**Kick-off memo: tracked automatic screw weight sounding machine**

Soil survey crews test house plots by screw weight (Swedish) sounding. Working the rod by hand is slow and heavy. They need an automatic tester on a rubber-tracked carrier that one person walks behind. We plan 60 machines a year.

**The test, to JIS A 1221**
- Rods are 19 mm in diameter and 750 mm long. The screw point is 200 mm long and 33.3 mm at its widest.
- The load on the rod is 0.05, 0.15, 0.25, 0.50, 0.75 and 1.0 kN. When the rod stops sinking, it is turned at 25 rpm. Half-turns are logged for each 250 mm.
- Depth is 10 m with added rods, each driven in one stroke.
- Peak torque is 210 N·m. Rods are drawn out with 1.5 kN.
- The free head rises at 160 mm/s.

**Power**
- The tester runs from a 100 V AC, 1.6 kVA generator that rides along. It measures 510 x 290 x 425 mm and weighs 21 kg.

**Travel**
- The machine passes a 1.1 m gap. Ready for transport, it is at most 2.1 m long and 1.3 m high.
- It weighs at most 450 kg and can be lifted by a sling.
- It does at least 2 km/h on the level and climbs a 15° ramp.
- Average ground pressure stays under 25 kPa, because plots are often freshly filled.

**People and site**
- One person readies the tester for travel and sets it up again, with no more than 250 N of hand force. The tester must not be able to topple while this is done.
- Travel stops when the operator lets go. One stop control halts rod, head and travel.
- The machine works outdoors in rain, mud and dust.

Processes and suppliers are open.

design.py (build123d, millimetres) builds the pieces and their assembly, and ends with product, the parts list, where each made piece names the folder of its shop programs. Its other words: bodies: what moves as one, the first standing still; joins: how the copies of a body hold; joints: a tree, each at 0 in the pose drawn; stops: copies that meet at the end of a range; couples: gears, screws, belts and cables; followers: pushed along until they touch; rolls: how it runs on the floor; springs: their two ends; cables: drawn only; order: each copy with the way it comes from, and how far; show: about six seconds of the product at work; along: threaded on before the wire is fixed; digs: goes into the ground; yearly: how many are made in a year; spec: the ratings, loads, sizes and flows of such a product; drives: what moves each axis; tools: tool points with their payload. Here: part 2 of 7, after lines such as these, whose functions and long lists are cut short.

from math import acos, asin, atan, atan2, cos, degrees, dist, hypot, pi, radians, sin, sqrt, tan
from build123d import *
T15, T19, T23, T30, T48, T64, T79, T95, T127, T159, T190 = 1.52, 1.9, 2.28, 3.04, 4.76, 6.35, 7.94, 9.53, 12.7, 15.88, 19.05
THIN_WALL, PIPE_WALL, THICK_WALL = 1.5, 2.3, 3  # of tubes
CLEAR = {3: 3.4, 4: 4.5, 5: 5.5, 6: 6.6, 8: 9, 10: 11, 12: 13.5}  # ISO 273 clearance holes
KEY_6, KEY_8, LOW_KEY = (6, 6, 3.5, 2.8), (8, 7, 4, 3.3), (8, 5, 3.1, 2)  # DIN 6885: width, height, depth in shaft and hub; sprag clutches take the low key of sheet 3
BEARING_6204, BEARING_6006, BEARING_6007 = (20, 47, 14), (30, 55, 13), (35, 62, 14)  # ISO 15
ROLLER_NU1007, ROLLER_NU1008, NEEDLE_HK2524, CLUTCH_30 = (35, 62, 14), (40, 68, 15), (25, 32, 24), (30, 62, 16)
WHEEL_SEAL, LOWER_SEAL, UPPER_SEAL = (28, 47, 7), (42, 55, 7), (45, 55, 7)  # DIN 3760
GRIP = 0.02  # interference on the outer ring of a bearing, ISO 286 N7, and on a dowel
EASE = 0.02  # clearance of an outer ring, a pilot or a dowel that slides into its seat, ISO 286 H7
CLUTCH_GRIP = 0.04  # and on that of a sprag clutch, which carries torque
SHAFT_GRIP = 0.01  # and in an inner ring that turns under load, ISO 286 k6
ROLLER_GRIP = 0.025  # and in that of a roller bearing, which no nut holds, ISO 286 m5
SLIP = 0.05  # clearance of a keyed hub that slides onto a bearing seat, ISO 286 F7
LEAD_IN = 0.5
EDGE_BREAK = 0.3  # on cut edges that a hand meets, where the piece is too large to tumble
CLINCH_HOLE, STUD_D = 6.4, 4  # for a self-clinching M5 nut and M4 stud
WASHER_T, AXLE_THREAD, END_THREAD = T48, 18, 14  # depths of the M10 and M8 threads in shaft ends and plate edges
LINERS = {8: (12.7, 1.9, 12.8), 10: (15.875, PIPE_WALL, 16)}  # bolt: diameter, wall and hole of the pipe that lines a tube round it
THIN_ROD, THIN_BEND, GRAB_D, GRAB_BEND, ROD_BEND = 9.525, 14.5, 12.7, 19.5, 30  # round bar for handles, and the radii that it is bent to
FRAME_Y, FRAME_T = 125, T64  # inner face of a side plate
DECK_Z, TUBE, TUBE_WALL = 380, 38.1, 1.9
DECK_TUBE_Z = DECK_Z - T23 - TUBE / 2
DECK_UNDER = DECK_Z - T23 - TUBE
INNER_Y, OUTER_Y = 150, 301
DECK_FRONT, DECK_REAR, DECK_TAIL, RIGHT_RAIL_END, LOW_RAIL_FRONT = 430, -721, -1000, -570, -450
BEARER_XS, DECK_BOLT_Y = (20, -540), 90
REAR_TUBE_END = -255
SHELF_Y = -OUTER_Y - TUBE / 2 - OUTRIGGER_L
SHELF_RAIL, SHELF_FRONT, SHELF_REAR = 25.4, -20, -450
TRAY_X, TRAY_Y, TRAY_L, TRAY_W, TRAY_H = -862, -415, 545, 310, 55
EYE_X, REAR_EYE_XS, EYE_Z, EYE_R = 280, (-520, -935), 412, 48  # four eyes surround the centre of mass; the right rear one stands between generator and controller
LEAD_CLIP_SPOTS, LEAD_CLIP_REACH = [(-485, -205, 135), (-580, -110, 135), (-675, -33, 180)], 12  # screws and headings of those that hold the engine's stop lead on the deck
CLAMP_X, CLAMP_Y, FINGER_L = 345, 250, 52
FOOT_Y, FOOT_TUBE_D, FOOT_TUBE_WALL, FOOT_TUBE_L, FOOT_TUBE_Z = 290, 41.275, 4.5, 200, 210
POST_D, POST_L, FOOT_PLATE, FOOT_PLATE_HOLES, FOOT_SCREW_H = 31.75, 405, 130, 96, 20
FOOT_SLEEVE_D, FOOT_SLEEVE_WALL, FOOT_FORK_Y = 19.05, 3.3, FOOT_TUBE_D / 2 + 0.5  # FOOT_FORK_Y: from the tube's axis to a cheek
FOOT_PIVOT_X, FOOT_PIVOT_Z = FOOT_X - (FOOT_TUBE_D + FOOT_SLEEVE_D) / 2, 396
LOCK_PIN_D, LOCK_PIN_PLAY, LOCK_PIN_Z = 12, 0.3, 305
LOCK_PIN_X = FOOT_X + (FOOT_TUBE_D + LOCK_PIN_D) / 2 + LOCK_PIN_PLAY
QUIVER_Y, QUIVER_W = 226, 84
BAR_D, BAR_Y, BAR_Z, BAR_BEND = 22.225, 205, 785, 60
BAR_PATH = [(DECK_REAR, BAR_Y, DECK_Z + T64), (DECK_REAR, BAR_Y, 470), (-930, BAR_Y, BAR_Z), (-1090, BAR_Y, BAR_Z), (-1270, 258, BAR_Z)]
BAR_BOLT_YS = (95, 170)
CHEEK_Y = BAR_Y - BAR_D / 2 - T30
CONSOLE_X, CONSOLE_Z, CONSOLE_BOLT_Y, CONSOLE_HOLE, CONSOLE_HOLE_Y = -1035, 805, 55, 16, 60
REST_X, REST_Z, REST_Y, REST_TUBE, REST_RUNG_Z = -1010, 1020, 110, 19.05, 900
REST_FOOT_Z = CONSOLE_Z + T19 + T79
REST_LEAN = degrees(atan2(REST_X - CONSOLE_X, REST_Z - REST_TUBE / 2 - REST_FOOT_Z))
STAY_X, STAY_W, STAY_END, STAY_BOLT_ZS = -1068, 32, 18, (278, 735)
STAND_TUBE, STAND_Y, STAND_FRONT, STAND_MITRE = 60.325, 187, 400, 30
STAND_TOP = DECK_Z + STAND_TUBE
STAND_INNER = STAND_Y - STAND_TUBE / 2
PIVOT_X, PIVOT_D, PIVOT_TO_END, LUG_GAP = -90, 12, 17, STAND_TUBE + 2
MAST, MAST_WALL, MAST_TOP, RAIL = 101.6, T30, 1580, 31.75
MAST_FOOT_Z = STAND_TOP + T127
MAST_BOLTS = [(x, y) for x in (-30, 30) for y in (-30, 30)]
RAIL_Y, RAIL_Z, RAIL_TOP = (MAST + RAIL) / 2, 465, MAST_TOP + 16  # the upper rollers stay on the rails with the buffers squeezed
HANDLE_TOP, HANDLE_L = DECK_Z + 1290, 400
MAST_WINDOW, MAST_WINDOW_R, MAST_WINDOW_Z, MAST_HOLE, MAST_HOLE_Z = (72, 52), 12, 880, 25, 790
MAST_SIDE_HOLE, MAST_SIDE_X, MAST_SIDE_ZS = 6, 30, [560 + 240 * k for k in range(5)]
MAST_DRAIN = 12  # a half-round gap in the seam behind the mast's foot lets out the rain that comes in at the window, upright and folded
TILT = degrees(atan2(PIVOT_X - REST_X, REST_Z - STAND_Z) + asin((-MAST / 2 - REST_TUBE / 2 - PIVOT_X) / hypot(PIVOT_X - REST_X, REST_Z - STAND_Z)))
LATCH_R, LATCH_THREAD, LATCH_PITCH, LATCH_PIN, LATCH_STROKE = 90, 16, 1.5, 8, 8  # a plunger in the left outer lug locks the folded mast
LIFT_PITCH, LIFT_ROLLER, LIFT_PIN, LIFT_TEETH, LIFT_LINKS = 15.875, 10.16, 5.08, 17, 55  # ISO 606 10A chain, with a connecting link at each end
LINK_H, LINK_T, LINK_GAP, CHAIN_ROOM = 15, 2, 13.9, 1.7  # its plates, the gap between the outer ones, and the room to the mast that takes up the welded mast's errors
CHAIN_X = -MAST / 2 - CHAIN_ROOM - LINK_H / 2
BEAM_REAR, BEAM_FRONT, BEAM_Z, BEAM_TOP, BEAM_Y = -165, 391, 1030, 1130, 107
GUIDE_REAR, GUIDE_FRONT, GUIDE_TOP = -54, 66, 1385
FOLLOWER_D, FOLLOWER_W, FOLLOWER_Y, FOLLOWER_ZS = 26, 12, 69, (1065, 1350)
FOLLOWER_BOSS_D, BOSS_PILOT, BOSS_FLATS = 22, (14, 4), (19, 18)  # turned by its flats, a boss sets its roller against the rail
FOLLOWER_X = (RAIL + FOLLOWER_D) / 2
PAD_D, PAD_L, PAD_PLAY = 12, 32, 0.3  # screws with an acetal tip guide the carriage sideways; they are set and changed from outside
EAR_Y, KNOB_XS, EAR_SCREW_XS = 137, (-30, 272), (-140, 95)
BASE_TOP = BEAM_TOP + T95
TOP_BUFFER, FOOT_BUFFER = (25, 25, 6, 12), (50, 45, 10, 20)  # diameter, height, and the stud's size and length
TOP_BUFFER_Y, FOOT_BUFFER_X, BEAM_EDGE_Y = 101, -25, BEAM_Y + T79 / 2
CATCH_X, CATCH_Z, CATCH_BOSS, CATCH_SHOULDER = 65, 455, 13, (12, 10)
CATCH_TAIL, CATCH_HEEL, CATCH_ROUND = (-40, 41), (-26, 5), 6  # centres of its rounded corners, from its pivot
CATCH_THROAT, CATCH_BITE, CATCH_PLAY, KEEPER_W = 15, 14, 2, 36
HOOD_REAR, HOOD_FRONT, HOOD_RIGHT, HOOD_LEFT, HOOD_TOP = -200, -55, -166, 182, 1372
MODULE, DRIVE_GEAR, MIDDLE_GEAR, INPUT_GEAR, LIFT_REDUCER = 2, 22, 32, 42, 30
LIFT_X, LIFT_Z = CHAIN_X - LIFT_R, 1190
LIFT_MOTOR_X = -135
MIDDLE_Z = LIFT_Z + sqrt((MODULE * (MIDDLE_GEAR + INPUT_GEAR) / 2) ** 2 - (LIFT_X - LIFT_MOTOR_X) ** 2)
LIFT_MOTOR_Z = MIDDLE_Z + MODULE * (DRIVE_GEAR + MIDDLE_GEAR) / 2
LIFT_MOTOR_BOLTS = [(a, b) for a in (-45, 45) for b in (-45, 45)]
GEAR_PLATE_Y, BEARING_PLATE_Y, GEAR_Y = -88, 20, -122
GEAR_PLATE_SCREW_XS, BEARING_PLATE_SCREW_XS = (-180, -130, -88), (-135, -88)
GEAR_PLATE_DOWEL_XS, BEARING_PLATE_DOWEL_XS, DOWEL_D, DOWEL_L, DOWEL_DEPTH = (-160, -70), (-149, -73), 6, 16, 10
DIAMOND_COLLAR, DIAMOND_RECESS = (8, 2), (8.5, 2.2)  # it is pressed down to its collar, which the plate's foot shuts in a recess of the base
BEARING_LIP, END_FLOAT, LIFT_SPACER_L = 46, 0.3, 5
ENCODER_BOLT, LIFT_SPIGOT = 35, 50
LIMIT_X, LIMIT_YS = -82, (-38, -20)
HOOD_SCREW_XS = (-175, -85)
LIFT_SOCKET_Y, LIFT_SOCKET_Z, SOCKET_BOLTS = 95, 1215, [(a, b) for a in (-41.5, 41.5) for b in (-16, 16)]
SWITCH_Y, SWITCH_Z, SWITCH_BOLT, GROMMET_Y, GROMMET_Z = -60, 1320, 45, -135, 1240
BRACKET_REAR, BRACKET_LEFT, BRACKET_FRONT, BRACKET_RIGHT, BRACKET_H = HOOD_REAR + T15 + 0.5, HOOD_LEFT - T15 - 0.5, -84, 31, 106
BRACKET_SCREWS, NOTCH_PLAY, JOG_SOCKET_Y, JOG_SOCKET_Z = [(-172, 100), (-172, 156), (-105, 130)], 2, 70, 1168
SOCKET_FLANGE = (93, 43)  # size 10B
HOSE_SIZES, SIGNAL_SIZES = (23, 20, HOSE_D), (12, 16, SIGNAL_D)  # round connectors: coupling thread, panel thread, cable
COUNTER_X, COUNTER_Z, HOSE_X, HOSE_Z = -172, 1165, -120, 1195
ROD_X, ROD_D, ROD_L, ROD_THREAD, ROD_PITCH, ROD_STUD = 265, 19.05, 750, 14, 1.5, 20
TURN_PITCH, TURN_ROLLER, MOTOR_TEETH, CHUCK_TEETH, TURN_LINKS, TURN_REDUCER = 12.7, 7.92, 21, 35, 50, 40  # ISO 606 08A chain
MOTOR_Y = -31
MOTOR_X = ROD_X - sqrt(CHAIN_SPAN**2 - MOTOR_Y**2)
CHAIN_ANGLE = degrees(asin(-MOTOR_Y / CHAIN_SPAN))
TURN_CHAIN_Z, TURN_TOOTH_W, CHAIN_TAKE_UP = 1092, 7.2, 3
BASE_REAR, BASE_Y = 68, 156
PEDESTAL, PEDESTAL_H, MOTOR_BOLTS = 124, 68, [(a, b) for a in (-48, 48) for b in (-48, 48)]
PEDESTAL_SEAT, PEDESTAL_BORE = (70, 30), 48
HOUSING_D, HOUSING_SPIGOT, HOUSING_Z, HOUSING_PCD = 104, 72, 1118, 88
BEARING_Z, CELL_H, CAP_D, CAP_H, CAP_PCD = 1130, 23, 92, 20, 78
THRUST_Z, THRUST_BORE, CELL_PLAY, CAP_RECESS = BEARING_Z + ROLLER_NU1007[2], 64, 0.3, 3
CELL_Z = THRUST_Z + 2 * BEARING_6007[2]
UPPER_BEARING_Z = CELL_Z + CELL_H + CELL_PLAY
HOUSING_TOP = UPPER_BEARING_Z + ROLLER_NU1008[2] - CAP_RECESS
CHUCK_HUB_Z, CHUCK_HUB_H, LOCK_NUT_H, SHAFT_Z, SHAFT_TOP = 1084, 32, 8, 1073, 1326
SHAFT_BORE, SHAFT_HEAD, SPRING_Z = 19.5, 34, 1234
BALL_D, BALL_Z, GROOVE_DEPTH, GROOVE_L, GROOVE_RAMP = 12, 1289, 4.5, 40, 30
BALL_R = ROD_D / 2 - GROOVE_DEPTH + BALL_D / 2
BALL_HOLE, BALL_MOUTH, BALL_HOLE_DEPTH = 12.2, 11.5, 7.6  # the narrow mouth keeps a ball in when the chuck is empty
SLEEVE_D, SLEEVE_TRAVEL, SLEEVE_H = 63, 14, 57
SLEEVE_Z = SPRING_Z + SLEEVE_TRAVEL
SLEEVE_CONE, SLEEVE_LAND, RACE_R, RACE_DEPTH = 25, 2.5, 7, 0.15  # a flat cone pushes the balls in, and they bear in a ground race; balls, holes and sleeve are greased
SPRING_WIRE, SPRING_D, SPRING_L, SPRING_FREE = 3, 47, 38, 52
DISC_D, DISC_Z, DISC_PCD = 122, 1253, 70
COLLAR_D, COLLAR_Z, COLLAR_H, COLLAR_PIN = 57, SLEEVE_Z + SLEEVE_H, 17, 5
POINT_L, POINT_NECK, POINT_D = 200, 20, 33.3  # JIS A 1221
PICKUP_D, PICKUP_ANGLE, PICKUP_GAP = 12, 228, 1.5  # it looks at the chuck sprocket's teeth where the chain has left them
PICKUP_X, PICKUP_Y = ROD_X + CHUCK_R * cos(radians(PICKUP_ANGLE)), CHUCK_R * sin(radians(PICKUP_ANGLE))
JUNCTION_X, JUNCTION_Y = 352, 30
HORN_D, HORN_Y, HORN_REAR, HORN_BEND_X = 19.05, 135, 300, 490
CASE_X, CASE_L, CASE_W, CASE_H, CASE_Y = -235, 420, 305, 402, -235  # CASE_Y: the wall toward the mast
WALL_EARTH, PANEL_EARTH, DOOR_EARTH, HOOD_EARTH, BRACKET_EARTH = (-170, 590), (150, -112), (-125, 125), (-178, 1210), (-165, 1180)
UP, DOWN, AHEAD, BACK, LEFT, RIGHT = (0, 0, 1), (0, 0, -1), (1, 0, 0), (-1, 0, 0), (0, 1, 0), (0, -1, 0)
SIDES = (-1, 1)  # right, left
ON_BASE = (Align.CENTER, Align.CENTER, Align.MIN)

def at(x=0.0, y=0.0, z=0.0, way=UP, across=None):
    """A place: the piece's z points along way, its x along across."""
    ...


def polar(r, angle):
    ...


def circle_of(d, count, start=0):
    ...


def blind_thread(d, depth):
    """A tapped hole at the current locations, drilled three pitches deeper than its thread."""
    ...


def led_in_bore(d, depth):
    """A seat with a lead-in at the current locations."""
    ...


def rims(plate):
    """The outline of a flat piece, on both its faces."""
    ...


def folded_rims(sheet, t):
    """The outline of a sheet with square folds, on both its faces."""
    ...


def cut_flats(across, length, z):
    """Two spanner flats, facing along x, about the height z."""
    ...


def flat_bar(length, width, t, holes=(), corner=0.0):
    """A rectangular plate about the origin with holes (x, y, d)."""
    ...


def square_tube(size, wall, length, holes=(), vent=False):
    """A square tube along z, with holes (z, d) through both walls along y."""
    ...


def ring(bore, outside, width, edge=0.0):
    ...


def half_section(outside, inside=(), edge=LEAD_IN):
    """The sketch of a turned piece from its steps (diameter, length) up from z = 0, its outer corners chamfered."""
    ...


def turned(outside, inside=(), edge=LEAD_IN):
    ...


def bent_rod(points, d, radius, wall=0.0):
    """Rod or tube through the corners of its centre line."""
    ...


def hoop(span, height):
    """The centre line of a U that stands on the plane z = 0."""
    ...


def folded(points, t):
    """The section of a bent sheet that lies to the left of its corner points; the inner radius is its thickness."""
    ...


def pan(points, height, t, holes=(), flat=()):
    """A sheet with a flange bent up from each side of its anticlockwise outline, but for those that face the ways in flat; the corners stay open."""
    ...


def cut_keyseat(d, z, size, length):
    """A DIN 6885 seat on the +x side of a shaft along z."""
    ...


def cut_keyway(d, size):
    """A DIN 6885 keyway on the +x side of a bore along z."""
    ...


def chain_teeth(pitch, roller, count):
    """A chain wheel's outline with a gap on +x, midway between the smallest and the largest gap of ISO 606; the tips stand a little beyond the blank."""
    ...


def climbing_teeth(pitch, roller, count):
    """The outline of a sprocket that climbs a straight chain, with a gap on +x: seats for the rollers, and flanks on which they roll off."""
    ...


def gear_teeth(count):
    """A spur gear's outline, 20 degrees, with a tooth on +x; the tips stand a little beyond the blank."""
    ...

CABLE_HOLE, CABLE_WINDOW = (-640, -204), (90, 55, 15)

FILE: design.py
def make_deck_plate():
    edge, notch, back = OUTER_Y + TUBE / 2 - 6, INNER_Y - TUBE / 2 + 6, DECK_REAR - TUBE / 2 + 2
    shelf = SHELF_Y - SHELF_RAIL + 6
    ear = [(DECK_FRONT - 2, OUTER_Y + TUBE / 2), (DECK_FRONT - 40, OUTER_Y + TUBE / 2), (DECK_FRONT - 55, edge)]  # carries a foot's outer cheek
    with BuildPart() as plate:
        with BuildSketch():
            Polygon(*ear, (-900, edge), (-900, QUIVER_Y - 8), (back, QUIVER_Y - 8), (back, REAR_TUBE_END + 4), (RIGHT_RAIL_END + 4, REAR_TUBE_END + 4), (RIGHT_RAIL_END + 4, -edge),
                    (SHELF_REAR - 10, -edge), (SHELF_REAR - 10, shelf), (SHELF_FRONT + 10, shelf), (SHELF_FRONT + 10, -edge), *((x, -y) for x, y in ear[::-1]), (DECK_FRONT - 2, -notch),
                    (BEARER_XS[0] + TUBE / 2 - 6, -notch), (BEARER_XS[0] + TUBE / 2 - 6, notch), (DECK_FRONT - 2, notch), align=None)
            fillet(vertices(), 4)
            with Locations(*((x, s * DECK_BOLT_Y) for x in BEARER_XS for s in SIDES)):
                Circle(CLEAR[10] / 2, mode=Mode.SUBTRACT)
            with Locations(*((DECK_REAR, s * y) for y in BAR_BOLT_YS for s in SIDES)):
                Circle(CLEAR[8] / 2, mode=Mode.SUBTRACT)
            with Locations(*((x, y) for x, y, _ in LEAD_CLIP_SPOTS)):
                Circle(CLEAR[5] / 2, mode=Mode.SUBTRACT)
            with Locations(CABLE_HOLE):
                RectangleRounded(*CABLE_WINDOW, mode=Mode.SUBTRACT)  # passes the main cable's plug
            with Locations((CASE_X, (shelf - edge) / 2)):
                RectangleRounded(270, 150, 20, mode=Mode.SUBTRACT)  # drains the shelf and lets air into the controller
        extrude(amount=T23)
        drain = [max(face.inner_wires(), key=lambda wire: wire.length) for face in faces().filter_by(Plane.XY)]
        chamfer(rims(plate) + drain[0].edges() + drain[1].edges(), EDGE_BREAK)
    return plate.part


def make_arm_end():
    return flat_bar(OUTER_Y - INNER_Y + TUBE, TUBE, T30, corner=3)


def make_rail_cap():
    return flat_bar(TUBE, TUBE, T30, corner=3)


def make_foot_gusset():
    with BuildPart() as gusset:
        with BuildSketch():
            Polygon((0, 0), (-90, 0), (-90, -10), (-10, -70), (0, -70), align=None)
        extrude(amount=T64)
    return gusset.part


FOOT_BOSS_STEPS = [(12, 4), (20, 10)]
FOOT_BOSS_HOLE = FOOT_BOSS_STEPS[0][0] + 0.1
FOOT_STOP_X, FOOT_STOP_H = FOOT_PIVOT_X - FOOT_SLEEVE_D / 2 - 1, FOOT_PIVOT_Z + FOOT_SLEEVE_D / 2 - DECK_Z


def make_foot_tube():
    with BuildPart() as tube:
        add(ring(FOOT_TUBE_D - 2 * FOOT_TUBE_WALL, FOOT_TUBE_D, FOOT_TUBE_L))
        with Locations(at(FOOT_TUBE_D / 2, 0, FOOT_SCREW_H, AHEAD)):
            Hole(FOOT_BOSS_HOLE / 2, FOOT_TUBE_D / 2)
    return tube.part


def make_foot_boss():
    return turned(FOOT_BOSS_STEPS, [(10, sum(length for _, length in FOOT_BOSS_STEPS))])


def make_foot_sleeve():
    return ring(FOOT_SLEEVE_D - 2 * FOOT_SLEEVE_WALL, FOOT_SLEEVE_D, FOOT_TUBE_D)


def make_foot_cheek():
    """Origin: the foot's pivot. A pin in the lower hole holds the foot upright; in the upper one it carries the raised foot."""
    rear, face, front = FOOT_STOP_X - T127 - FOOT_PIVOT_X, FOOT_SLEEVE_D / 2, LOCK_PIN_X + 16 - FOOT_PIVOT_X
    deck, lock = DECK_Z - FOOT_PIVOT_Z, LOCK_PIN_Z - FOOT_PIVOT_Z
    with BuildPart() as cheek:
        with BuildSketch():
            Polygon((rear, deck), (face, deck), (face, DECK_UNDER - FOOT_PIVOT_Z), (front - 36, lock - 16), (front, lock - 16), (front, 19), (rear, 19), align=None)
            fillet(vertices().filter_by(lambda v: v.Y > 0 or v.Y < lock), 12)
            with Locations((0, 0), (LOCK_PIN_X - FOOT_PIVOT_X, lock), (LOCK_PIN_X - FOOT_PIVOT_X, face - LOCK_PIN_D / 2 - LOCK_PIN_PLAY)):
                Circle(PIVOT_D / 2 + 0.2, mode=Mode.SUBTRACT)
        extrude(amount=T64)
    return cheek.part


def make_foot_stop():
    return flat_bar(2 * FOOT_FORK_Y, FOOT_STOP_H, T127)


def make_foot_post():
    return ring(POST_D - 2 * THICK_WALL, POST_D, POST_L)


def make_foot_plate():
    return flat_bar(FOOT_PLATE, FOOT_PLATE, T64, [(a * FOOT_PLATE_HOLES / 2, b * FOOT_PLATE_HOLES / 2, CLEAR[8]) for a in SIDES for b in SIDES], 6)


def make_lifting_eye():
    with BuildPart() as eye:
        with BuildSketch():
            Circle(EYE_R)
            Rectangle(2 * EYE_R, EYE_Z - DECK_UNDER - 8, align=(Align.CENTER, Align.MAX))
            Circle(18, mode=Mode.SUBTRACT)
        extrude(amount=T64)
    return eye.part


def make_pivot_lug():
    with BuildPart() as lug:
        with BuildSketch():
            Circle(22)
            Rectangle(44, STAND_TUBE / 2, align=(Align.CENTER, Align.MAX))
            Circle(PIVOT_D / 2 + 0.15, mode=Mode.SUBTRACT)
        extrude(amount=T64)
    return lug.part


LATCH_AT = polar(LATCH_R, TILT)


def make_latch_lug():
    """A pivot lug that also carries the folded mast's latch; its foot reaches the deck tube ahead. Origin: the pivot."""
    x, z = LATCH_AT
    toe, deck = BEARER_XS[0] + TUBE / 2 - PIVOT_X, -STAND_TUBE / 2
    with BuildPart() as lug:
        with BuildSketch():
            Polygon((-22, deck), (toe, deck), (toe, deck + 12), (x + 16, z + 20), (x - 16, z + 20), (-22, 14), align=None)
            fillet(vertices().filter_by(lambda v: v.Y > 0), 16)
            Circle(PIVOT_D / 2 + 0.15, mode=Mode.SUBTRACT)
            with Locations(LATCH_AT):
                Circle(LATCH_THREAD / 2, mode=Mode.SUBTRACT)
        extrude(amount=T64)
    return lug.part


CLIP_GROOVE = (9, 1.3)  # for DIN 6799 9
CLAMP_POST_STEPS = [(24, STAND_TUBE - 0.5), (7.8, 3), (10, 27)]


def hinge_pin(gap):
    """A headed pin through two lugs that stand gap apart."""
    return turned([(18, 4), (PIVOT_D, gap + 2 * T64 + 0.5), CLIP_GROOVE, (PIVOT_D, 3)])


def make_pivot_pin():
    return hinge_pin(LUG_GAP)


def make_foot_pin():
    return hinge_pin(2 * FOOT_FORK_Y)


def make_clamp_post():
    return turned(CLAMP_POST_STEPS)


def make_clamp_finger():
    with BuildPart() as finger:
        with BuildSketch():
            with Locations((FINGER_L / 2, 0)):
                SlotCenterToCenter(FINGER_L, 30)
            Circle(10.4 / 2, mode=Mode.SUBTRACT)
        extrude(amount=T95)
    return finger.part


def make_shelf_stop():
    return flat_bar(64, 45, T48, corner=3)


def make_generator_tray(edge=EDGE_BREAK):
    with BuildPart() as tray:
        add(pan([(a * TRAY_L / 2, b * TRAY_W / 2) for a, b in ((-1, -1), (1, -1), (1, 1), (-1, 1))], TRAY_H, T19, [(0, -90, 16), (0, 60, 16)]))
        if edge:
            flange_ends = [e.center() for e in edges().filter_by(Axis.Z) if e.length > 2 * T19]
            chamfer(edges().group_by(Axis.Z)[-1], edge)
            with Locations(*flange_ends):
                Box(edge * sqrt(2), edge * sqrt(2), TRAY_H - 2 * T19, rotation=(0, 0, 45), mode=Mode.SUBTRACT)
    return tray.part


TIE_RAIL_PATH, TIE_RAIL_BEND = hoop(300, 60), 20


def make_tie_rail():
    return bent_rod(TIE_RAIL_PATH, THIN_ROD, TIE_RAIL_BEND)


QUIVER_X = -560  # the front end of its foot
QUIVER_OUTLINE = [(0, 0), (235, 195), (190, 272), (312, 398), (100, 345), (-28, 200), (-45, 328), (-292, 320), (-310, 180), (-240, 0)]
QUIVER_WALLS = [((96, 332), 47), ((296, 390), 46)]  # upper end and slope
QUIVER_WALL_L, BELLY_L = 400, 285
POCKET_OUTLINE = [(-288, 314), (-305, 181), (-237, 6)]
QUIVER_TRIMS = {"Mouth trim": (QUIVER_OUTLINE[3], QUIVER_OUTLINE[4], 160), "Pocket trim": (QUIVER_OUTLINE[1], QUIVER_OUTLINE[2], 64)}  # the ends of an edge, and its trim's length


def make_quiver_side():
    with BuildPart() as side:
        with BuildSketch():
            Polygon(*QUIVER_OUTLINE, align=None)
            fillet(vertices(), 5)
        extrude(amount=T15)
        chamfer(rims(side), EDGE_BREAK)
    return side.part


def make_quiver_wall():
    return flat_bar(QUIVER_WALL_L, QUIVER_W - 2 * T15, T15)


def make_quiver_belly():
    return flat_bar(BELLY_L, QUIVER_W - 2 * T15, T15)


def make_pocket_back():
    with BuildPart() as back:
        extrude(folded(POCKET_OUTLINE, T15), amount=QUIVER_W - 2 * T15)
    return back.part


# ================================================================ handlebar
def bar_path(side):
    return [(x - DECK_REAR, side * (y - BAR_Y), z - BAR_PATH[0][2]) for x, y, z in BAR_PATH]


def make_left_handlebar():
    return bent_rod(bar_path(1), BAR_D, BAR_BEND, PIPE_WALL)


def make_right_handlebar():
    return bent_rod(bar_path(-1), BAR_D, BAR_BEND, PIPE_WALL)


BAR_FOOT_Y = 150


def make_handlebar_foot():
    return flat_bar(150, 46, T64, [(y - BAR_FOOT_Y, 0, CLEAR[8]) for y in BAR_BOLT_YS], 5)


def make_handlebar_cheek():
    with BuildPart() as cheek:
        with BuildSketch():
            Polygon((235, -225), (205, -130), (125, 4), (-60, 4), (-60, -95), (40, -95), (180, -225), align=None)
            fillet(vertices(), 12)
            with Locations((STAY_X - CONSOLE_X, STAY_BOLT_ZS[1] - CONSOLE_Z)):
                Circle(CLEAR[8] / 2, mode=Mode.SUBTRACT)
        extrude(amount=T30)
    return cheek.part


def make_handlebar_stay(edge=EDGE_BREAK):
    """Takes the weight of the folded mast from the console down to the track frame. Origin: its lower bolt."""
    rise, crank = STAY_BOLT_ZS[1] - STAY_BOLT_ZS[0], CHEEK_Y - T64 - FRAME_Y - FRAME_T
    with BuildPart() as stay:
        extrude(folded([(-STAY_END, 0), (45, 0), (rise - 45, crank), (rise + STAY_END, crank)], T64), amount=STAY_W / 2, both=True)
        with Locations(at(0, T64, 0, LEFT), at(rise, crank + T64, 0, LEFT)):
            Hole(CLEAR[8] / 2, T64)
        if edge:
            chamfer(rims(stay), edge)
    return stay.part


def make_console_tube():
    return square_tube(TUBE, TUBE_WALL, 2 * CHEEK_Y, [(CHEEK_Y + s * CONSOLE_BOLT_Y, LINERS[8][2]) for s in SIDES])


def make_console(edge=EDGE_BREAK):
    with BuildPart() as console:
        foot, knee = Vector(128, -100), Vector(122, -35)
        extrude(folded([tuple(foot)[:2], tuple(knee)[:2], (85, T19), (-45, T19), (-52, -40)], T19), amount=CHEEK_Y - 1, both=True)
        if edge:
            lips = faces().filter_by(GeomType.PLANE).filter_by(lambda face: abs(face.area - 2 * (CHEEK_Y - 1) * T19) < 1)
            chamfer(rims(console).filter_by(lambda e: e not in lips.edges()) + lips.edges().filter_by(Axis.Z), edge)
        with Locations(*(Plane((foot + knee) / 2 + Vector(0, 0, s * CONSOLE_HOLE_Y), z_dir=(knee - foot).cross(Vector(UP))) for s in SIDES)):
            Hole(CONSOLE_HOLE / 2, T19)
        with Locations(*(at(0, T19, s * CONSOLE_BOLT_Y, LEFT) for s in SIDES)):
            Hole(CLEAR[8] / 2, T19)
    return console.part


REST_POST_L = hypot(REST_X - CONSOLE_X, REST_Z - REST_TUBE / 2 - REST_FOOT_Z)
REST_BAR_PATH = [(0, -REST_Y - 30, 0), (0, REST_Y + 95, 0), (0, REST_Y + 95, 48)]


def make_rest_foot():
    return flat_bar(TUBE, 2 * REST_Y + TUBE, T79, [(0, s * CONSOLE_BOLT_Y, CLEAR[8]) for s in SIDES], 5)


def make_rest_post():
    with BuildPart() as post:
        with Locations((0, 0, -10)):
            add(square_tube(REST_TUBE, THIN_WALL, REST_POST_L + 20, vent=True))
        lean = polar(1, 90 + REST_LEAN)
        split(bisect_by=Plane((0, 0, 0), z_dir=(lean[0], 0, lean[1])))
        split(bisect_by=Plane((0, 0, REST_POST_L), z_dir=(-lean[0], 0, -lean[1])))
    return post.part


def make_rest_rung():
    return square_tube(REST_TUBE, THIN_WALL, 2 * REST_Y - REST_TUBE, vent=True)


def make_rest_bar():
    return bent_rod(REST_BAR_PATH, REST_TUBE, ROD_BEND)


# ================================================================ stand and mast
STAND_L = STAND_FRONT - PIVOT_X + PIVOT_TO_END
CROSS_MEMBER, LATCH_HOLE = (127, TUBE, 4.8), LATCH_PIN + 1


def make_stand_tube():
    with BuildPart() as tube:
        with Locations((0, 0, -STAND_TUBE)):
            add(square_tube(STAND_TUBE, THICK_WALL, STAND_L + STAND_TUBE))
        split(bisect_by=Plane((0, 0, 0), z_dir=(0, sin(radians(STAND_MITRE)), cos(radians(STAND_MITRE)))))
        with Locations(at(0, 0, PIVOT_TO_END, AHEAD)):
            Hole(PIVOT_D / 2 + 0.1)
        with Locations(at(0, 0, PIVOT_TO_END + LATCH_R, AHEAD)):
            Hole(LATCH_HOLE / 2)
    return tube.part


def make_cross_member():
    width, height, wall = CROSS_MEMBER
    with BuildPart() as tube:
        with BuildSketch():
            RectangleRounded(width, height, 2 * wall)
            RectangleRounded(width - 2 * wall, height - 2 * wall, wall, mode=Mode.SUBTRACT)
        extrude(amount=2 * STAND_INNER)
        with Locations(*(at(x, 0, STAND_INNER + y, LEFT) for x, y in MAST_BOLTS)):
            Hole(LINERS[10][2] / 2)
        with Locations(*(at(FOOT_BUFFER_X, height / 2, STAND_INNER + s * BEAM_EDGE_Y, LEFT) for s in SIDES)):
            Hole(FOOT_BUFFER[2] / 2, height / 2)
    return tube.part


KEEPER_L = CATCH_X + CATCH_THROAT - BEARER_XS[0] - TUBE / 2


def make_catch_keeper():
    return flat_bar(KEEPER_L, KEEPER_W, T95, corner=2)


def make_catch_lug():
    """Origin: the catch's pivot."""
    foot = STAND_TOP - CATCH_Z
    with BuildPart() as lug:
        with BuildSketch():
            Polygon((-55, foot), (CATCH_BOSS, foot), (CATCH_BOSS, CATCH_BOSS), (-20, CATCH_BOSS), (-55, foot + 10), align=None)
            fillet(vertices().filter_by(lambda v: v.X > -50), 8)
            Circle(10 / 2, mode=Mode.SUBTRACT)
        extrude(amount=T127)
    return lug.part


def make_mast_catch():
    """Origin: its pivot. Its weight and its nose lie ahead of the pivot, so both weight and load draw it shut."""
    nose, tip, back = DECK_TUBE_Z - T95 / 2 - CATCH_PLAY - CATCH_Z, CATCH_THROAT - CATCH_BITE, CATCH_THROAT + 25
    with BuildPart() as catch:
        with BuildSketch():
            Polygon((0, 0), CATCH_TAIL, CATCH_HEEL, align=None)
            offset(amount=CATCH_ROUND)
            Circle(CATCH_BOSS)
            Polygon((-2, 0), (CATCH_THROAT, -60), (CATCH_THROAT, nose), (tip, nose), (tip, nose - 4), (CATCH_THROAT, nose - 24), (back, nose - 24), (back, -60), (11, 4), align=None)
            fillet(vertices().filter_by(lambda v: v.Y < -50), 1.5)
            Circle(CATCH_SHOULDER[0] / 2 + 0.15, mode=Mode.SUBTRACT)
        extrude(amount=T95)
    return catch.part


def make_rod_guide():
    with BuildPart() as guide:
        add(flat_bar(76, 2 * STAND_INNER, T95, [(0, 0, POINT_D + 5)]))
        chamfer(rims(guide), EDGE_BREAK)
    return guide.part


def make_mast_foot():
    return flat_bar(MAST, MAST, T127, [(x, y, 10) for x, y in MAST_BOLTS], 2 * MAST_WALL)


def mast_half():
    """A channel with its web on +x. The square mast is too long for the mill: two channels meet under the rails."""
    with BuildPart() as channel:
        extrude(folded([(0, -MAST / 2), (MAST / 2, -MAST / 2), (MAST / 2, MAST / 2), (0, MAST / 2)], MAST_WALL), amount=MAST_TOP - MAST_FOOT_Z)
    return channel.part


def make_mast_back():
    with BuildPart() as channel:
        add(mast_half())
        with Locations(at(MAST / 2, 0, 0, AHEAD)):
            Hole(MAST_DRAIN / 2, MAST_WALL)
    return channel.part


def make_mast_front(edge=EDGE_BREAK):
    with BuildPart() as channel:
        add(mast_half())
        with BuildSketch(Plane.YZ):
            with Locations((0, MAST_WINDOW_Z - MAST_FOOT_Z)):
                RectangleRounded(*MAST_WINDOW, MAST_WINDOW_R)
            with Locations((0, MAST_HOLE_Z - MAST_FOOT_Z)):
                Circle(MAST_HOLE / 2)
        extrude(amount=MAST, mode=Mode.SUBTRACT)
        if edge:
            chamfer([e for face in faces().filter_by(Plane.YZ) for opening in face.inner_wires() for e in opening.edges()], edge)
        with Locations(*(at(MAST_SIDE_X, 0, z - MAST_FOOT_Z, LEFT) for z in MAST_SIDE_ZS)):
            Hole(MAST_SIDE_HOLE / 2)
    return channel.part


def make_mast_cap():
    return flat_bar(MAST - 3, MAST - 3, T30, corner=5)


def make_rail():
    with BuildPart() as rail:
        Box(RAIL, RAIL, RAIL_TOP - RAIL_Z, align=ON_BASE)
    return rail.part


HANDLE_POST_L = HANDLE_TOP - RAIL - RAIL_TOP


def make_handle_post():
    return square_tube(RAIL, TUBE_WALL, HANDLE_POST_L, vent=True)


def make_handle_bar():
    with BuildPart() as bar:
        add(square_tube(RAIL, TUBE_WALL, HANDLE_L))
        chamfer(edges().filter_by(Plane.XY), EDGE_BREAK)
    return bar.part


ANCHOR_L, ANCHOR_HOLE, ANCHOR_SLACK_HOLE = 32, 5.2, 8
ANCHOR_PIN = (ANCHOR_L - LINK_H) / 2  # from its middle


def make_chain_anchor():
    """Fills a connecting link like an inner link. The chain hangs from the close hole of the upper anchor, and may stretch in the wide hole of the lower one."""
    return flat_bar(ANCHOR_L, 2 * (-MAST / 2 - CHAIN_X), T127, [(-ANCHOR_PIN, 0, ANCHOR_HOLE), (ANCHOR_PIN - (ANCHOR_SLACK_HOLE - ANCHOR_HOLE) / 2, 0, ANCHOR_SLACK_HOLE)], 1)


def make_limit_dog():
    return flat_bar(30, 14, T64, corner=1)


def make_lift_chain():
    """It ends in inner links."""
    with BuildPart() as chain:
        for first, inner, height in ((1, 4.8 + LINK_T, LINK_H - 2), (0, 4.8, LINK_H)):  # outer and inner links
            with BuildSketch(Plane.XY.offset(inner), Plane.XY.offset(-inner - LINK_T)):
                with Locations(*(((k + 0.5) * LIFT_PITCH, 0) for k in range(first, LIFT_LINKS, 2))):
                    SlotCenterToCenter(LIFT_PITCH, height)
            extrude(amount=LINK_T)
        with Locations(*((k * LIFT_PITCH, 0) for k in range(LIFT_LINKS + 1))):
            Cylinder(LIFT_ROLLER / 2, 9.6)
        with Locations((0, 0), (LIFT_LINKS * LIFT_PITCH, 0)):
            Hole(LIFT_PIN / 2 + 0.02)
    return chain.part


# ================================================================ carriage
def make_carriage_side():
    with BuildPart() as side:
        with BuildSketch():
            deep, high = BEAM_TOP - BEAM_Z, GUIDE_TOP - T64 - BEAM_Z
            Polygon((BEAM_REAR, 0), (BEAM_FRONT, 0), (BEAM_FRONT, deep), (GUIDE_FRONT, deep), (GUIDE_FRONT, high), (GUIDE_REAR, high), (GUIDE_REAR, deep), (BEAM_REAR, deep), align=None)
            fillet(vertices(), 2)
            with Locations((GUIDE_REAR, deep)):  # clears the lift base, which butts against the edge above it
                Circle(3, mode=Mode.SUBTRACT)
            with Locations(*((s * FOLLOWER_X, z - BEAM_Z) for s in SIDES for z in FOLLOWER_ZS)):
                Circle(BOSS_PILOT[0] / 2, mode=Mode.SUBTRACT)
            with Locations(*((0, z - BEAM_Z) for z in FOLLOWER_ZS)):
                Circle(PAD_D / 2, mode=Mode.SUBTRACT)
        extrude(amount=T79)
        chamfer(rims(side), EDGE_BREAK)
    return side.part


def make_beam_end():
    with BuildPart() as end:
        with BuildSketch():
            Rectangle(2 * BEAM_Y, BEAM_TOP - BEAM_Z)
            RectangleRounded(70, 26, 6, mode=Mode.SUBTRACT)
        extrude(amount=T79)
    return end.part


def make_guide_front():
    return flat_bar(2 * BEAM_Y, GUIDE_TOP - T64 - BEAM_Z, T79)


def make_guide_top():
    with BuildPart() as top:
        with BuildSketch():
            with Locations(((GUIDE_REAR + GUIDE_FRONT) / 2, 0)):
                RectangleRounded(GUIDE_FRONT - GUIDE_REAR, 2 * (BEAM_Y + T79), 3)
            with Locations((-20, 0)):
                RectangleRounded(MAST + 46, MAST + 6, 5, mode=Mode.SUBTRACT)
            RectangleRounded(RAIL + 8, MAST + 2 * RAIL + 8, 4, mode=Mode.SUBTRACT)
            with Locations(*((0, s * TOP_BUFFER_Y) for s in SIDES)):
                Circle(TOP_BUFFER[2] / 2, mode=Mode.SUBTRACT)
        extrude(amount=T64)
    return top.part


FLOOR_L = BEAM_FRONT - T79 - GUIDE_FRONT


def make_beam_floor():
    return flat_bar(FLOOR_L, 2 * BEAM_Y, T64, [(ROD_X - GUIDE_FRONT - FLOOR_L / 2, 0, 60)])  # guards the chain


EAR_W = 2 * (EAR_Y - BEAM_Y - T79)


def make_knob_ear():
    return flat_bar(44, EAR_W, T127, [(0, 0, 10)], 3)


def make_screw_ear():
    return flat_bar(44, EAR_W, T95, [(0, 0, CLEAR[10])], 3)


BOSS_L = BEAM_Y - FOLLOWER_Y
BOSS_STEPS = [(FOLLOWER_BOSS_D, BOSS_L), (BOSS_PILOT[0] - 2 * EASE, BOSS_PILOT[1])], [(10, BOSS_L + BOSS_PILOT[1])]


def make_follower_boss():
    with BuildPart() as boss:
        revolve(half_section(*BOSS_STEPS), Axis.Z)
        cut_flats(*BOSS_FLATS, BOSS_L - BOSS_FLATS[1] / 2)
    return boss.part

# ================================================================ lift unit
def make_lift_base():
    """Its two noses butt against the carriage's sides, so the sprocket meshes to the same depth each time that the unit is fitted."""
    rear, right, left = HOOD_REAR + 2 * T15 + 1, HOOD_RIGHT + T15, HOOD_LEFT - T15
    tongue, outer, front, nose = BEAM_Y + T79 + 5, EAR_Y + 18, HOOD_FRONT - 2 * T15 - 1, BEAM_Y - 10
    half = [(CHAIN_X - 12, 14), (front, 14), (front, nose), (GUIDE_REAR, nose), (GUIDE_REAR, tongue), (KNOB_XS[0] + 20, tongue), (KNOB_XS[0] + 20, outer), (front, outer)]
    with BuildPart() as base:
        with BuildSketch():
            Polygon((rear, right), (front, right), *((x, -y) for x, y in half[::-1]), *half, (front, left), (rear, left), align=None)
            fillet(vertices(), 2)
            for d, spots in ((CLEAR[10], [(KNOB_XS[0], s * EAR_Y) for s in SIDES]), (10, [(EAR_SCREW_XS[0], s * EAR_Y) for s in SIDES]),
                             (CLEAR[8], LIFT_PLATE_SCREWS), (DOWEL_D - GRIP, LIFT_PLATE_DOWELS), (5, BRACKET_SCREWS), (4, [(LIMIT_X + dx, y) for dx in (-8, 8) for y in LIMIT_YS])):
                with Locations(*spots):
                    Circle(d / 2, mode=Mode.SUBTRACT)
        extrude(amount=T95)
        with Locations(*(at(x, y, T95 / 2, way) for x in HOOD_SCREW_XS for y, way in ((right, RIGHT), (left, LEFT)))):
            blind_thread(4, 9)
        with Locations(*((x, y, T95) for x, y in LIFT_PLATE_DOWELS[::2])):
            Hole(DIAMOND_RECESS[0] / 2, DIAMOND_RECESS[1])
    return base.part


LIFT_PLATE_SCREWS, LIFT_PLATE_DOWELS = ([(x, GEAR_PLATE_Y - T159 / 2) for x in right] + [(x, BEARING_PLATE_Y + T159 / 2) for x in left]
                                        for right, left in ((GEAR_PLATE_SCREW_XS, BEARING_PLATE_SCREW_XS), (GEAR_PLATE_DOWEL_XS, BEARING_PLATE_DOWEL_XS)))
PLATE_FOOT, LIFT_BEARING_SEAT = BASE_TOP - LIFT_Z, BEARING_6006[1] + EASE
PIN_D, PIN_COLLAR_D, PIN_PILOT, PIN_SEAT_DEPTH = NEEDLE_HK2524[0], 43, 3, 3.5


def lift_plate(outline, seat_depth, screw_xs, dowel_xs):
    """A plate that stands on its ground foot, located by a dowel and a diamond pin, with a seat for the lift shaft's bearing. Origin: that shaft's axis on the outer face."""
    with BuildPart() as plate:
        with BuildSketch():
            Polygon(*outline, align=None)
            fillet(vertices().filter_by(lambda v: v.Y > PLATE_FOOT + 1), 3)
        extrude(amount=T159)
        with Locations((0, 0, T159)):
            Hole(BEARING_LIP / 2)
            led_in_bore(LIFT_BEARING_SEAT, seat_depth)
        with Locations(*(at(x, PLATE_FOOT, T159 / 2, RIGHT) for x in screw_xs)):
            blind_thread(8, END_THREAD)
        with Locations(*(at(x, PLATE_FOOT, T159 / 2, RIGHT) for x in dowel_xs)):
            Hole((DOWEL_D + EASE) / 2, DOWEL_DEPTH)
    return plate.part


def make_gear_plate():
    x, z = LIFT_X - LIFT_MOTOR_X, LIFT_MOTOR_Z - LIFT_Z
    outline = [(-42, PLATE_FOOT), (x + 59, PLATE_FOOT), (x + 59, z + 57), (x - 59, z + 57), (-42, 45)]
    with BuildPart() as plate:
        add(lift_plate(outline, BEARING_6006[2], *([LIFT_X - x for x in xs] for xs in (GEAR_PLATE_SCREW_XS, GEAR_PLATE_DOWEL_XS))))
        with Locations((x, z, T159)):
            led_in_bore(LIFT_SPIGOT, T159)
        with Locations(at(x, MIDDLE_Z - LIFT_Z, 0, DOWN)):
            Hole(12 / 2)
            Hole(PIN_D / 2, PIN_SEAT_DEPTH)
            Cone(PIN_D / 2, PIN_D / 2 + LEAD_IN, LEAD_IN, align=(Align.CENTER, Align.CENTER, Align.MAX), mode=Mode.SUBTRACT)
        with Locations(*((x + a, z + b) for a, b in LIFT_MOTOR_BOLTS)):
            Hole(CLEAR[8] / 2)
        with Locations(*(at(LIFT_X - a, b - LIFT_Z, 0, DOWN) for a, b in HOOD_SPACER_SPOTS)):
            blind_thread(4, HOOD_SPACER_THREAD + 1)
    return plate.part


def make_bearing_plate():
    outline = [(-54, PLATE_FOOT), (40, PLATE_FOOT), (40, 44), (-30, 44), (-54, 0)]
    with BuildPart() as plate:
        add(lift_plate(outline, BEARING_6006[2] + END_FLOAT, *([x - LIFT_X for x in xs] for xs in (BEARING_PLATE_SCREW_XS, BEARING_PLATE_DOWEL_XS))))
        with Locations(*((0, s * ENCODER_BOLT) for s in SIDES)):
            Hole(4 / 2)
    return plate.part


CLUTCH_Y, LIFT_HUB_Y, LIFT_HUB_L, LIFT_TOOTH_W = GEAR_Y - CLUTCH_30[2], BEARING_PLATE_Y - LIFT_SPACER_L, 60, 8.8
LIFT_SHAFT_Y, LIFT_SHOULDER_Y, LIFT_SHAFT_D = CLUTCH_Y + 0.5, LIFT_HUB_Y - LIFT_HUB_L, BEARING_6006[0]
LIFT_SHAFT_STEPS = [(LIFT_SHAFT_D + SHAFT_GRIP, GEAR_PLATE_Y - LIFT_SHAFT_Y), (38.1, LIFT_SHOULDER_Y - GEAR_PLATE_Y), (LIFT_SHAFT_D + SHAFT_GRIP, BEARING_PLATE_Y + BEARING_6006[2] - LIFT_SHOULDER_Y), (12, 35)]
CLUTCH_KEY = (LIFT_SHAFT_D, GEAR_Y - LIFT_SHAFT_Y, LOW_KEY, 2 * CLUTCH_30[2] + LOW_KEY[0])  # shaft, place, size and length of the seat
LIFT_KEY = (LIFT_SHAFT_D, LIFT_HUB_Y - LIFT_HUB_L / 2 - LIFT_SHAFT_Y, KEY_8, 56)


def make_lift_shaft():
    with BuildPart() as shaft:
        revolve(half_section(LIFT_SHAFT_STEPS), Axis.Z)
        with Locations(at(way=DOWN)):
            blind_thread(8, END_THREAD)
        for seat in (CLUTCH_KEY, LIFT_KEY):
            cut_keyseat(*seat)
    return shaft.part


def sprocket_blank(pitch, roller, count, width, below, above, bore, *lip):
    """Half the section of a chain wheel with hubs (diameter, length) below and above its teeth, and perhaps a lip at the top of its bore."""
    r = pitch * count / (2 * pi)
    seat = below[1] + width + above[1] - sum(length for _, length in lip)
    return half_section([below, (round(2 * hypot(r, sqrt(0.56 * pitch * r)) - 0.3, 1), width), above], [(bore, seat), *lip])


def sprocket(*sizes, teeth=chain_teeth):
    with BuildPart() as wheel:
        revolve(sprocket_blank(*sizes), Axis.Z)
        extrude(teeth(*sizes[:3]), amount=100, mode=Mode.INTERSECT)
    return wheel.part


LIFT_SPROCKET = (LIFT_PITCH, LIFT_ROLLER, LIFT_TEETH, LIFT_TOOTH_W, (50, LIFT_HUB_Y - LIFT_TOOTH_W / 2), (50, -LIFT_SHOULDER_Y - LIFT_TOOTH_W / 2), LIFT_SHAFT_D + SLIP)
MOTOR_HUB, MOTOR_LIP = (CLUTCH_30[2] - TURN_TOOTH_W) / 2, (56, 3)  # the lip rests on the freewheel's outer ring
MOTOR_SPROCKET = (TURN_PITCH, TURN_ROLLER, MOTOR_TEETH, TURN_TOOTH_W, (71, MOTOR_HUB), (71, MOTOR_HUB + MOTOR_LIP[1]), CLUTCH_30[1] - CLUTCH_GRIP, MOTOR_LIP)
CHUCK_SPROCKET = (TURN_PITCH, TURN_ROLLER, CHUCK_TEETH, TURN_TOOTH_W, (56, TURN_CHAIN_Z - TURN_TOOTH_W / 2 - CHUCK_HUB_Z), (56, CHUCK_HUB_Z + CHUCK_HUB_H - TURN_CHAIN_Z - TURN_TOOTH_W / 2), BEARING_6007[0] + SLIP)


def make_lift_sprocket():
    """One tooth at a time carries the carriage and the rod's pull, so the teeth are induction-hardened."""
    with BuildPart() as wheel:
        add(sprocket(*LIFT_SPROCKET, teeth=climbing_teeth))
        cut_keyway(LIFT_SHAFT_D, KEY_8)
    return wheel.part


def make_lift_spacer():
    return turned([(37, LIFT_SPACER_L)], [(LIFT_SHAFT_D + 0.2, LIFT_SPACER_L)], 0.3)


GEAR_SIZES = {DRIVE_GEAR: (22, 40), MIDDLE_GEAR: (NEEDLE_HK2524[1] - GRIP, NEEDLE_HK2524[2]), INPUT_GEAR: (CLUTCH_30[1] - CLUTCH_GRIP, 2 * CLUTCH_30[2])}  # bore, width
GEAR_KEY_L = 36


def gear_blank(count):
    bore, width = GEAR_SIZES[count]
    return half_section([(MODULE * (count + 2), width)], [(bore, width)])


def gear(count):
    with BuildPart() as wheel:
        revolve(gear_blank(count), Axis.Z)
        extrude(gear_teeth(count), amount=100, mode=Mode.INTERSECT)
    return wheel.part


def make_drive_gear():
    with BuildPart() as wheel:
        add(gear(DRIVE_GEAR))
        cut_keyway(GEAR_SIZES[DRIVE_GEAR][0], KEY_6)
    return wheel.part


def make_middle_gear():
    return gear(MIDDLE_GEAR)


def make_input_gear():
    return gear(INPUT_GEAR)


MIDDLE_W = GEAR_SIZES[MIDDLE_GEAR][1]
PIN_END_Y = GEAR_Y - (MIDDLE_W + END_FLOAT) / 2
PIN_STEPS = [(PIN_D, MIDDLE_W + END_FLOAT), (PIN_COLLAR_D, GEAR_PLATE_Y - T159 - PIN_END_Y - MIDDLE_W - END_FLOAT), (PIN_D - EASE, PIN_PILOT)]


def make_gear_pin():
    """The race of the middle gear's needles. A bolt through it clamps its wide collar to the gear plate."""
    return turned(PIN_STEPS, [(CLEAR[12], sum(length for _, length in PIN_STEPS))])


def make_socket_bracket():
    """Origin on the lift base."""
    outline = [(BRACKET_REAR, BRACKET_RIGHT), (BRACKET_FRONT, BRACKET_RIGHT), (BRACKET_FRONT, BRACKET_LEFT), (BRACKET_REAR, BRACKET_LEFT)]
    with BuildPart() as bracket:
        add(pan(outline, BRACKET_H, T30, [(x, y, CLEAR[5]) for x, y in BRACKET_SCREWS] + [(EAR_SCREW_XS[0], EAR_Y, CLEAR[12])], flat=(AHEAD, RIGHT)))
        with BuildSketch(Plane.YZ.offset(BRACKET_REAR)):
            with Locations((LIFT_SOCKET_Y, LIFT_SOCKET_Z - BASE_TOP)):
                RectangleRounded(65, 35, 3)
                with Locations(*SOCKET_BOLTS):
                    Circle(CLEAR[4] / 2)
            with Locations((JOG_SOCKET_Y, JOG_SOCKET_Z - BASE_TOP)):
                Circle(SIGNAL_SIZES[1] / 2 + 0.25)
        extrude(amount=T30, mode=Mode.SUBTRACT)
        for (x, z), d in (((HOSE_X, HOSE_Z), HOSE_SIZES[1] + 0.5), (BRACKET_EARTH, STUD_D)):
            with Locations(at(x, BRACKET_LEFT, z - BASE_TOP, LEFT)):
                Hole(d / 2, T30)
    return bracket.part


HOOD_H = HOOD_TOP - T15 - BEAM_TOP
RETURN_Y = BEAM_Y + T79 + 3
GEAR_COVER, GEAR_COVER_Y, GEAR_COVER_Z = (40, 122), HOOD_RIGHT + 23, HOOD_TOP - 70  # over a window through which the gears are greased
GEAR_COVER_SCREWS, GEAR_WINDOW = [(a, b) for a in (-11, 11) for b in (-48, 48)], (24, 70)
HOOD_SPACER_SPOTS, HOOD_SPACER_L, HOOD_SPACER_THREAD, SPACER_WASHER_T = [(-69, 1230), (-80, 1335)], 60, 8, 0.5  # they steady the hood's right side on the gear plate


def make_lift_hood(edge=EDGE_BREAK):
    with BuildPart() as hood:
        outline = [(HOOD_FRONT, RETURN_Y), (HOOD_FRONT, HOOD_LEFT), (HOOD_REAR, HOOD_LEFT), (HOOD_REAR, HOOD_RIGHT), (HOOD_FRONT, HOOD_RIGHT), (HOOD_FRONT, -RETURN_Y)]
        extrude(folded(outline, T15), amount=HOOD_H)
        with Locations((HOOD_FRONT, 0, 0)):
            Box(6 * T15, 2 * EAR_Y + 42, 2 * (T95 + 2), mode=Mode.SUBTRACT)
        with Locations(*(at(x, y, T95 / 2, way) for x in HOOD_SCREW_XS for y, way in ((HOOD_RIGHT, RIGHT), (HOOD_LEFT, LEFT)))):
            Hole(CLEAR[4] / 2, T15)
        with BuildSketch(Plane.XZ.offset(-HOOD_LEFT)):
            with Locations((HOSE_X, 0)):
                SlotCenterToCenter(2 * (HOSE_Z - BEAM_TOP), HOSE_SIZES[0] + 7 + 2 * NOTCH_PLAY, rotation=90)
        extrude(amount=T15, mode=Mode.SUBTRACT)
        with Locations(*(at(x, HOOD_RIGHT, z - BEAM_TOP, RIGHT) for x, z in HOOD_SPACER_SPOTS)):
            Hole(CLEAR[4] / 2, T15)
        with BuildSketch(Plane.YZ.offset(HOOD_FRONT)):
            with Locations((GEAR_COVER_Y, GEAR_COVER_Z - BEAM_TOP)):
                RectangleRounded(*GEAR_WINDOW, 5)
                with Locations(*GEAR_COVER_SCREWS):
                    Circle(CLINCH_HOLE / 2)
        extrude(amount=-T15, mode=Mode.SUBTRACT)
        with Locations(at(HOOD_EARTH[0], HOOD_RIGHT, HOOD_EARTH[1] - BEAM_TOP, RIGHT)):
            Hole(STUD_D / 2, T15)
        with BuildSketch(Plane.YZ.offset(HOOD_REAR)):
            with Locations((LIFT_SOCKET_Y, 0)):
                RectangleRounded(SOCKET_FLANGE[0] + 2 * NOTCH_PLAY, SOCKET_FLANGE[1] + 2 * (LIFT_SOCKET_Z - BEAM_TOP + NOTCH_PLAY), 5)
            with Locations((SWITCH_Y, SWITCH_Z - BEAM_TOP)):
                with Locations((-SWITCH_BOLT, 0), (SWITCH_BOLT, 0)):
                    Circle(CLEAR[4] / 2)
            with Locations((GROMMET_Y, GROMMET_Z - BEAM_TOP)):
                Circle(9 / 2)
        extrude(amount=T15, mode=Mode.SUBTRACT)
        with Locations((COUNTER_X, HOOD_RIGHT, COUNTER_Z - BEAM_TOP)):
            Box(34, 4 * T15, 34, mode=Mode.SUBTRACT)
        if edge:
            chamfer(folded_rims(hood, T15), edge)
    return hood.part


def make_hood_lid():
    length = HOOD_FRONT - HOOD_REAR - 1
    with BuildPart() as lid:
        with BuildSketch():
            RectangleRounded(length, HOOD_LEFT - HOOD_RIGHT - 1, 3)
            with Locations((length / 2, -(HOOD_LEFT + HOOD_RIGHT) / 2)):
                RectangleRounded(10, MAST + 8, 3, mode=Mode.SUBTRACT)  # passes the limit dogs
                RectangleRounded(34, 30, 3, mode=Mode.SUBTRACT)  # and the chain
        extrude(amount=T15)
        chamfer(edges().group_by(Axis.Z)[-1], EDGE_BREAK)
    return lid.part


def make_gear_cover():
    return flat_bar(*GEAR_COVER, T15, [(a, b, CLEAR[5]) for a, b in GEAR_COVER_SCREWS], 3)


HOOD_GRAB_PATH = hoop(100, 34)


def make_hood_handle():
    return bent_rod(HOOD_GRAB_PATH, THIN_ROD, THIN_BEND)


# ================================================================ chuck unit
def make_chuck_base():
    """Origin: the rod's axis."""
    motor = (MOTOR_X - ROD_X, MOTOR_Y)
    with BuildPart() as base:
        with BuildSketch():
            with Locations(((BASE_REAR + BEAM_FRONT) / 2 - ROD_X, 0)):
                RectangleRounded(BEAM_FRONT - BASE_REAR, 2 * BASE_Y, 8)
            for d, spots in ((HOUSING_SPIGOT + 0.4, [(0, 0)]), (50, [motor]), (CLEAR[8], circle_of(HOUSING_PCD, 4, 45)),
                             (CLEAR[10], [(KNOB_XS[1] - ROD_X, s * EAR_Y) for s in SIDES]), (10, [(EAR_SCREW_XS[1] - ROD_X, s * EAR_Y) for s in SIDES]),
                             (PICKUP_D, [(PICKUP_X - ROD_X, PICKUP_Y)]), (CLEAR[4], [(JUNCTION_X - ROD_X, JUNCTION_Y + s * 40) for s in SIDES])):
                with Locations(*spots):
                    Circle(d / 2, mode=Mode.SUBTRACT)
            with Locations(*((motor[0] + a, motor[1] + b) for a, b in MOTOR_BOLTS)):  # the motor slides to tension the chain
                SlotCenterToCenter(CHAIN_TAKE_UP, CLEAR[8] + 0.5, rotation=CHAIN_ANGLE, mode=Mode.SUBTRACT)
        extrude(amount=T95)
        chamfer(rims(base), EDGE_BREAK)
    return base.part


BASE_GRAB_PATH = hoop(110, 46)
HORN_PATH = [(0, 0, 0), (HORN_BEND_X - HORN_REAR, 0, 0), (HORN_BEND_X - HORN_REAR + 58 * cos(radians(50)), 0, 58 * sin(radians(50)))]


def make_base_handle():
    return bent_rod(BASE_GRAB_PATH, GRAB_D, GRAB_BEND)


def make_horn():
    return bent_rod(HORN_PATH, HORN_D, ROD_BEND)


def make_motor_pedestal():
    with BuildPart() as block:
        with BuildSketch():
            RectangleRounded(PEDESTAL, PEDESTAL, 10)
        extrude(amount=PEDESTAL_H)
        with Locations((0, 0, PEDESTAL_H)):
            led_in_bore(*PEDESTAL_SEAT)
        with Locations(at(way=DOWN)):
            Hole(PEDESTAL_BORE / 2)
            led_in_bore(BEARING_6006[1] - GRIP, BEARING_6006[2])
        with Locations(*MOTOR_BOLTS):
            Hole(CLEAR[8] / 2)
    return block.part


FREEWHEEL_Z = TURN_CHAIN_Z - CLUTCH_30[2] / 2


def make_motor_spacer():
    length = BASE_TOP - FREEWHEEL_Z - CLUTCH_30[2]
    return turned([(37, length)], [(30.2, length)])


def make_motor_sprocket():
    return sprocket(*MOTOR_SPROCKET)


def make_chuck_sprocket():
    with BuildPart() as wheel:
        add(sprocket(*CHUCK_SPROCKET))
        cut_keyway(BEARING_6007[0], KEY_8)
    return wheel.part


LEAD_HOLE = 12  # the load cell's plug is screwed in through it, once the cell lies in the bore
CAP_SINK = (9.5, 6)


def make_chuck_housing():
    height, step = HOUSING_TOP - HOUSING_Z, BASE_TOP - HOUSING_Z
    with BuildPart() as housing:
        bores = [(LOWER_SEAL[1], BEARING_Z - HOUSING_Z), (ROLLER_NU1007[1] - GRIP, ROLLER_NU1007[2]), (THRUST_BORE, UPPER_BEARING_Z - THRUST_Z), (ROLLER_NU1008[1] + EASE, HOUSING_TOP - UPPER_BEARING_Z)]
        revolve(half_section([(HOUSING_SPIGOT, step), (HOUSING_D, height - step)], bores, 0.8), Axis.Z)
        with Locations(*(at(x, y, step, DOWN) for x, y in circle_of(HOUSING_PCD, 4, 45))):
            blind_thread(8, 16)
        with Locations(*((x, y, height) for x, y in circle_of(CAP_PCD, 4, 45))):
            blind_thread(5, 14)
        with Locations(at(0, HOUSING_D / 2, CELL_Z + CELL_H / 2 - HOUSING_Z, LEFT)):
            Hole(LEAD_HOLE / 2, HOUSING_D / 2)
    return housing.part


def make_chuck_cap():
    with BuildPart() as cap:
        bores = [(ROLLER_NU1008[1] + 0.1, CAP_RECESS), (UPPER_SEAL[1] - 3, CAP_H - CAP_RECESS - UPPER_SEAL[2]), UPPER_SEAL[1:]]
        revolve(half_section([(CAP_D, CAP_H)], bores, 0.8), Axis.Z)
        with Locations(*((x, y, CAP_H) for x, y in circle_of(CAP_PCD, 4, 45))):
            CounterBoreHole(CLEAR[5] / 2, CAP_SINK[0] / 2, CAP_SINK[1])
    return cap.part


CHUCK_KEY = (BEARING_6007[0], CHUCK_HUB_Z + CHUCK_HUB_H / 2 - SHAFT_Z, KEY_8, 28)
COLLAR_PIN_Z, PIN_GROOVE = COLLAR_Z + COLLAR_H / 2, (SHAFT_HEAD - COLLAR_PIN - 0.1, COLLAR_PIN + 0.1)
SHAFT_THREAD_L, NECK_Z = CHUCK_HUB_Z - SHAFT_Z - 1.5, UPPER_BEARING_Z + ROLLER_NU1008[2]
CHUCK_SHAFT_STEPS = [(BEARING_6007[0], SHAFT_THREAD_L), (32.6, 3), (BEARING_6007[0], CELL_Z - SHAFT_Z - SHAFT_THREAD_L - 3), (ROLLER_NU1008[0] + ROLLER_GRIP, NECK_Z - CELL_Z),
                     (UPPER_SEAL[0], SPRING_Z - 5 - NECK_Z), (56, 5), (SHAFT_HEAD, COLLAR_PIN_Z - PIN_GROOVE[1] / 2 - SPRING_Z), PIN_GROOVE, (SHAFT_HEAD, SHAFT_TOP - COLLAR_PIN_Z - PIN_GROOVE[1] / 2)]


def make_chuck_shaft():
    with BuildPart() as shaft:
        revolve(half_section(CHUCK_SHAFT_STEPS, [(SHAFT_BORE, SHAFT_TOP - SHAFT_Z)]), Axis.Z)
        with Locations(*(Rot(0, 0, 120 * k) * at(SHAFT_HEAD / 2, 0, BALL_Z - SHAFT_Z, AHEAD) for k in range(3))):
            Hole(BALL_MOUTH / 2, SHAFT_HEAD / 2 - 3)
            Hole(BALL_HOLE / 2, BALL_HOLE_DEPTH)
            with Locations((0, 0, -BALL_HOLE_DEPTH)):  # the drill's point
                Cone(0, BALL_HOLE / 2, BALL_HOLE / 2 * tan(radians(31)), align=(Align.CENTER, Align.CENTER, Align.MAX), mode=Mode.SUBTRACT)
        cut_keyseat(*CHUCK_KEY)
    return shaft.part


def make_seal_sleeve():
    length = BEARING_Z - CHUCK_HUB_Z - CHUCK_HUB_H
    return turned([(LOWER_SEAL[0], length)], [(BEARING_6007[0] + 0.1, length)])


SLEEVE_POCKET, SLEEVE_STEP, SLEEVE_LOCK = SPRING_Z + SPRING_L - SLEEVE_Z, DISC_Z + T30 - SLEEVE_Z, BALL_R + BALL_D / 2 + 0.05
BALL_TRAVEL = SLEEVE_LOCK - BALL_R + (SLEEVE_TRAVEL - SLEEVE_LAND) * tan(radians(SLEEVE_CONE)) - BALL_D / 2 / cos(radians(SLEEVE_CONE))
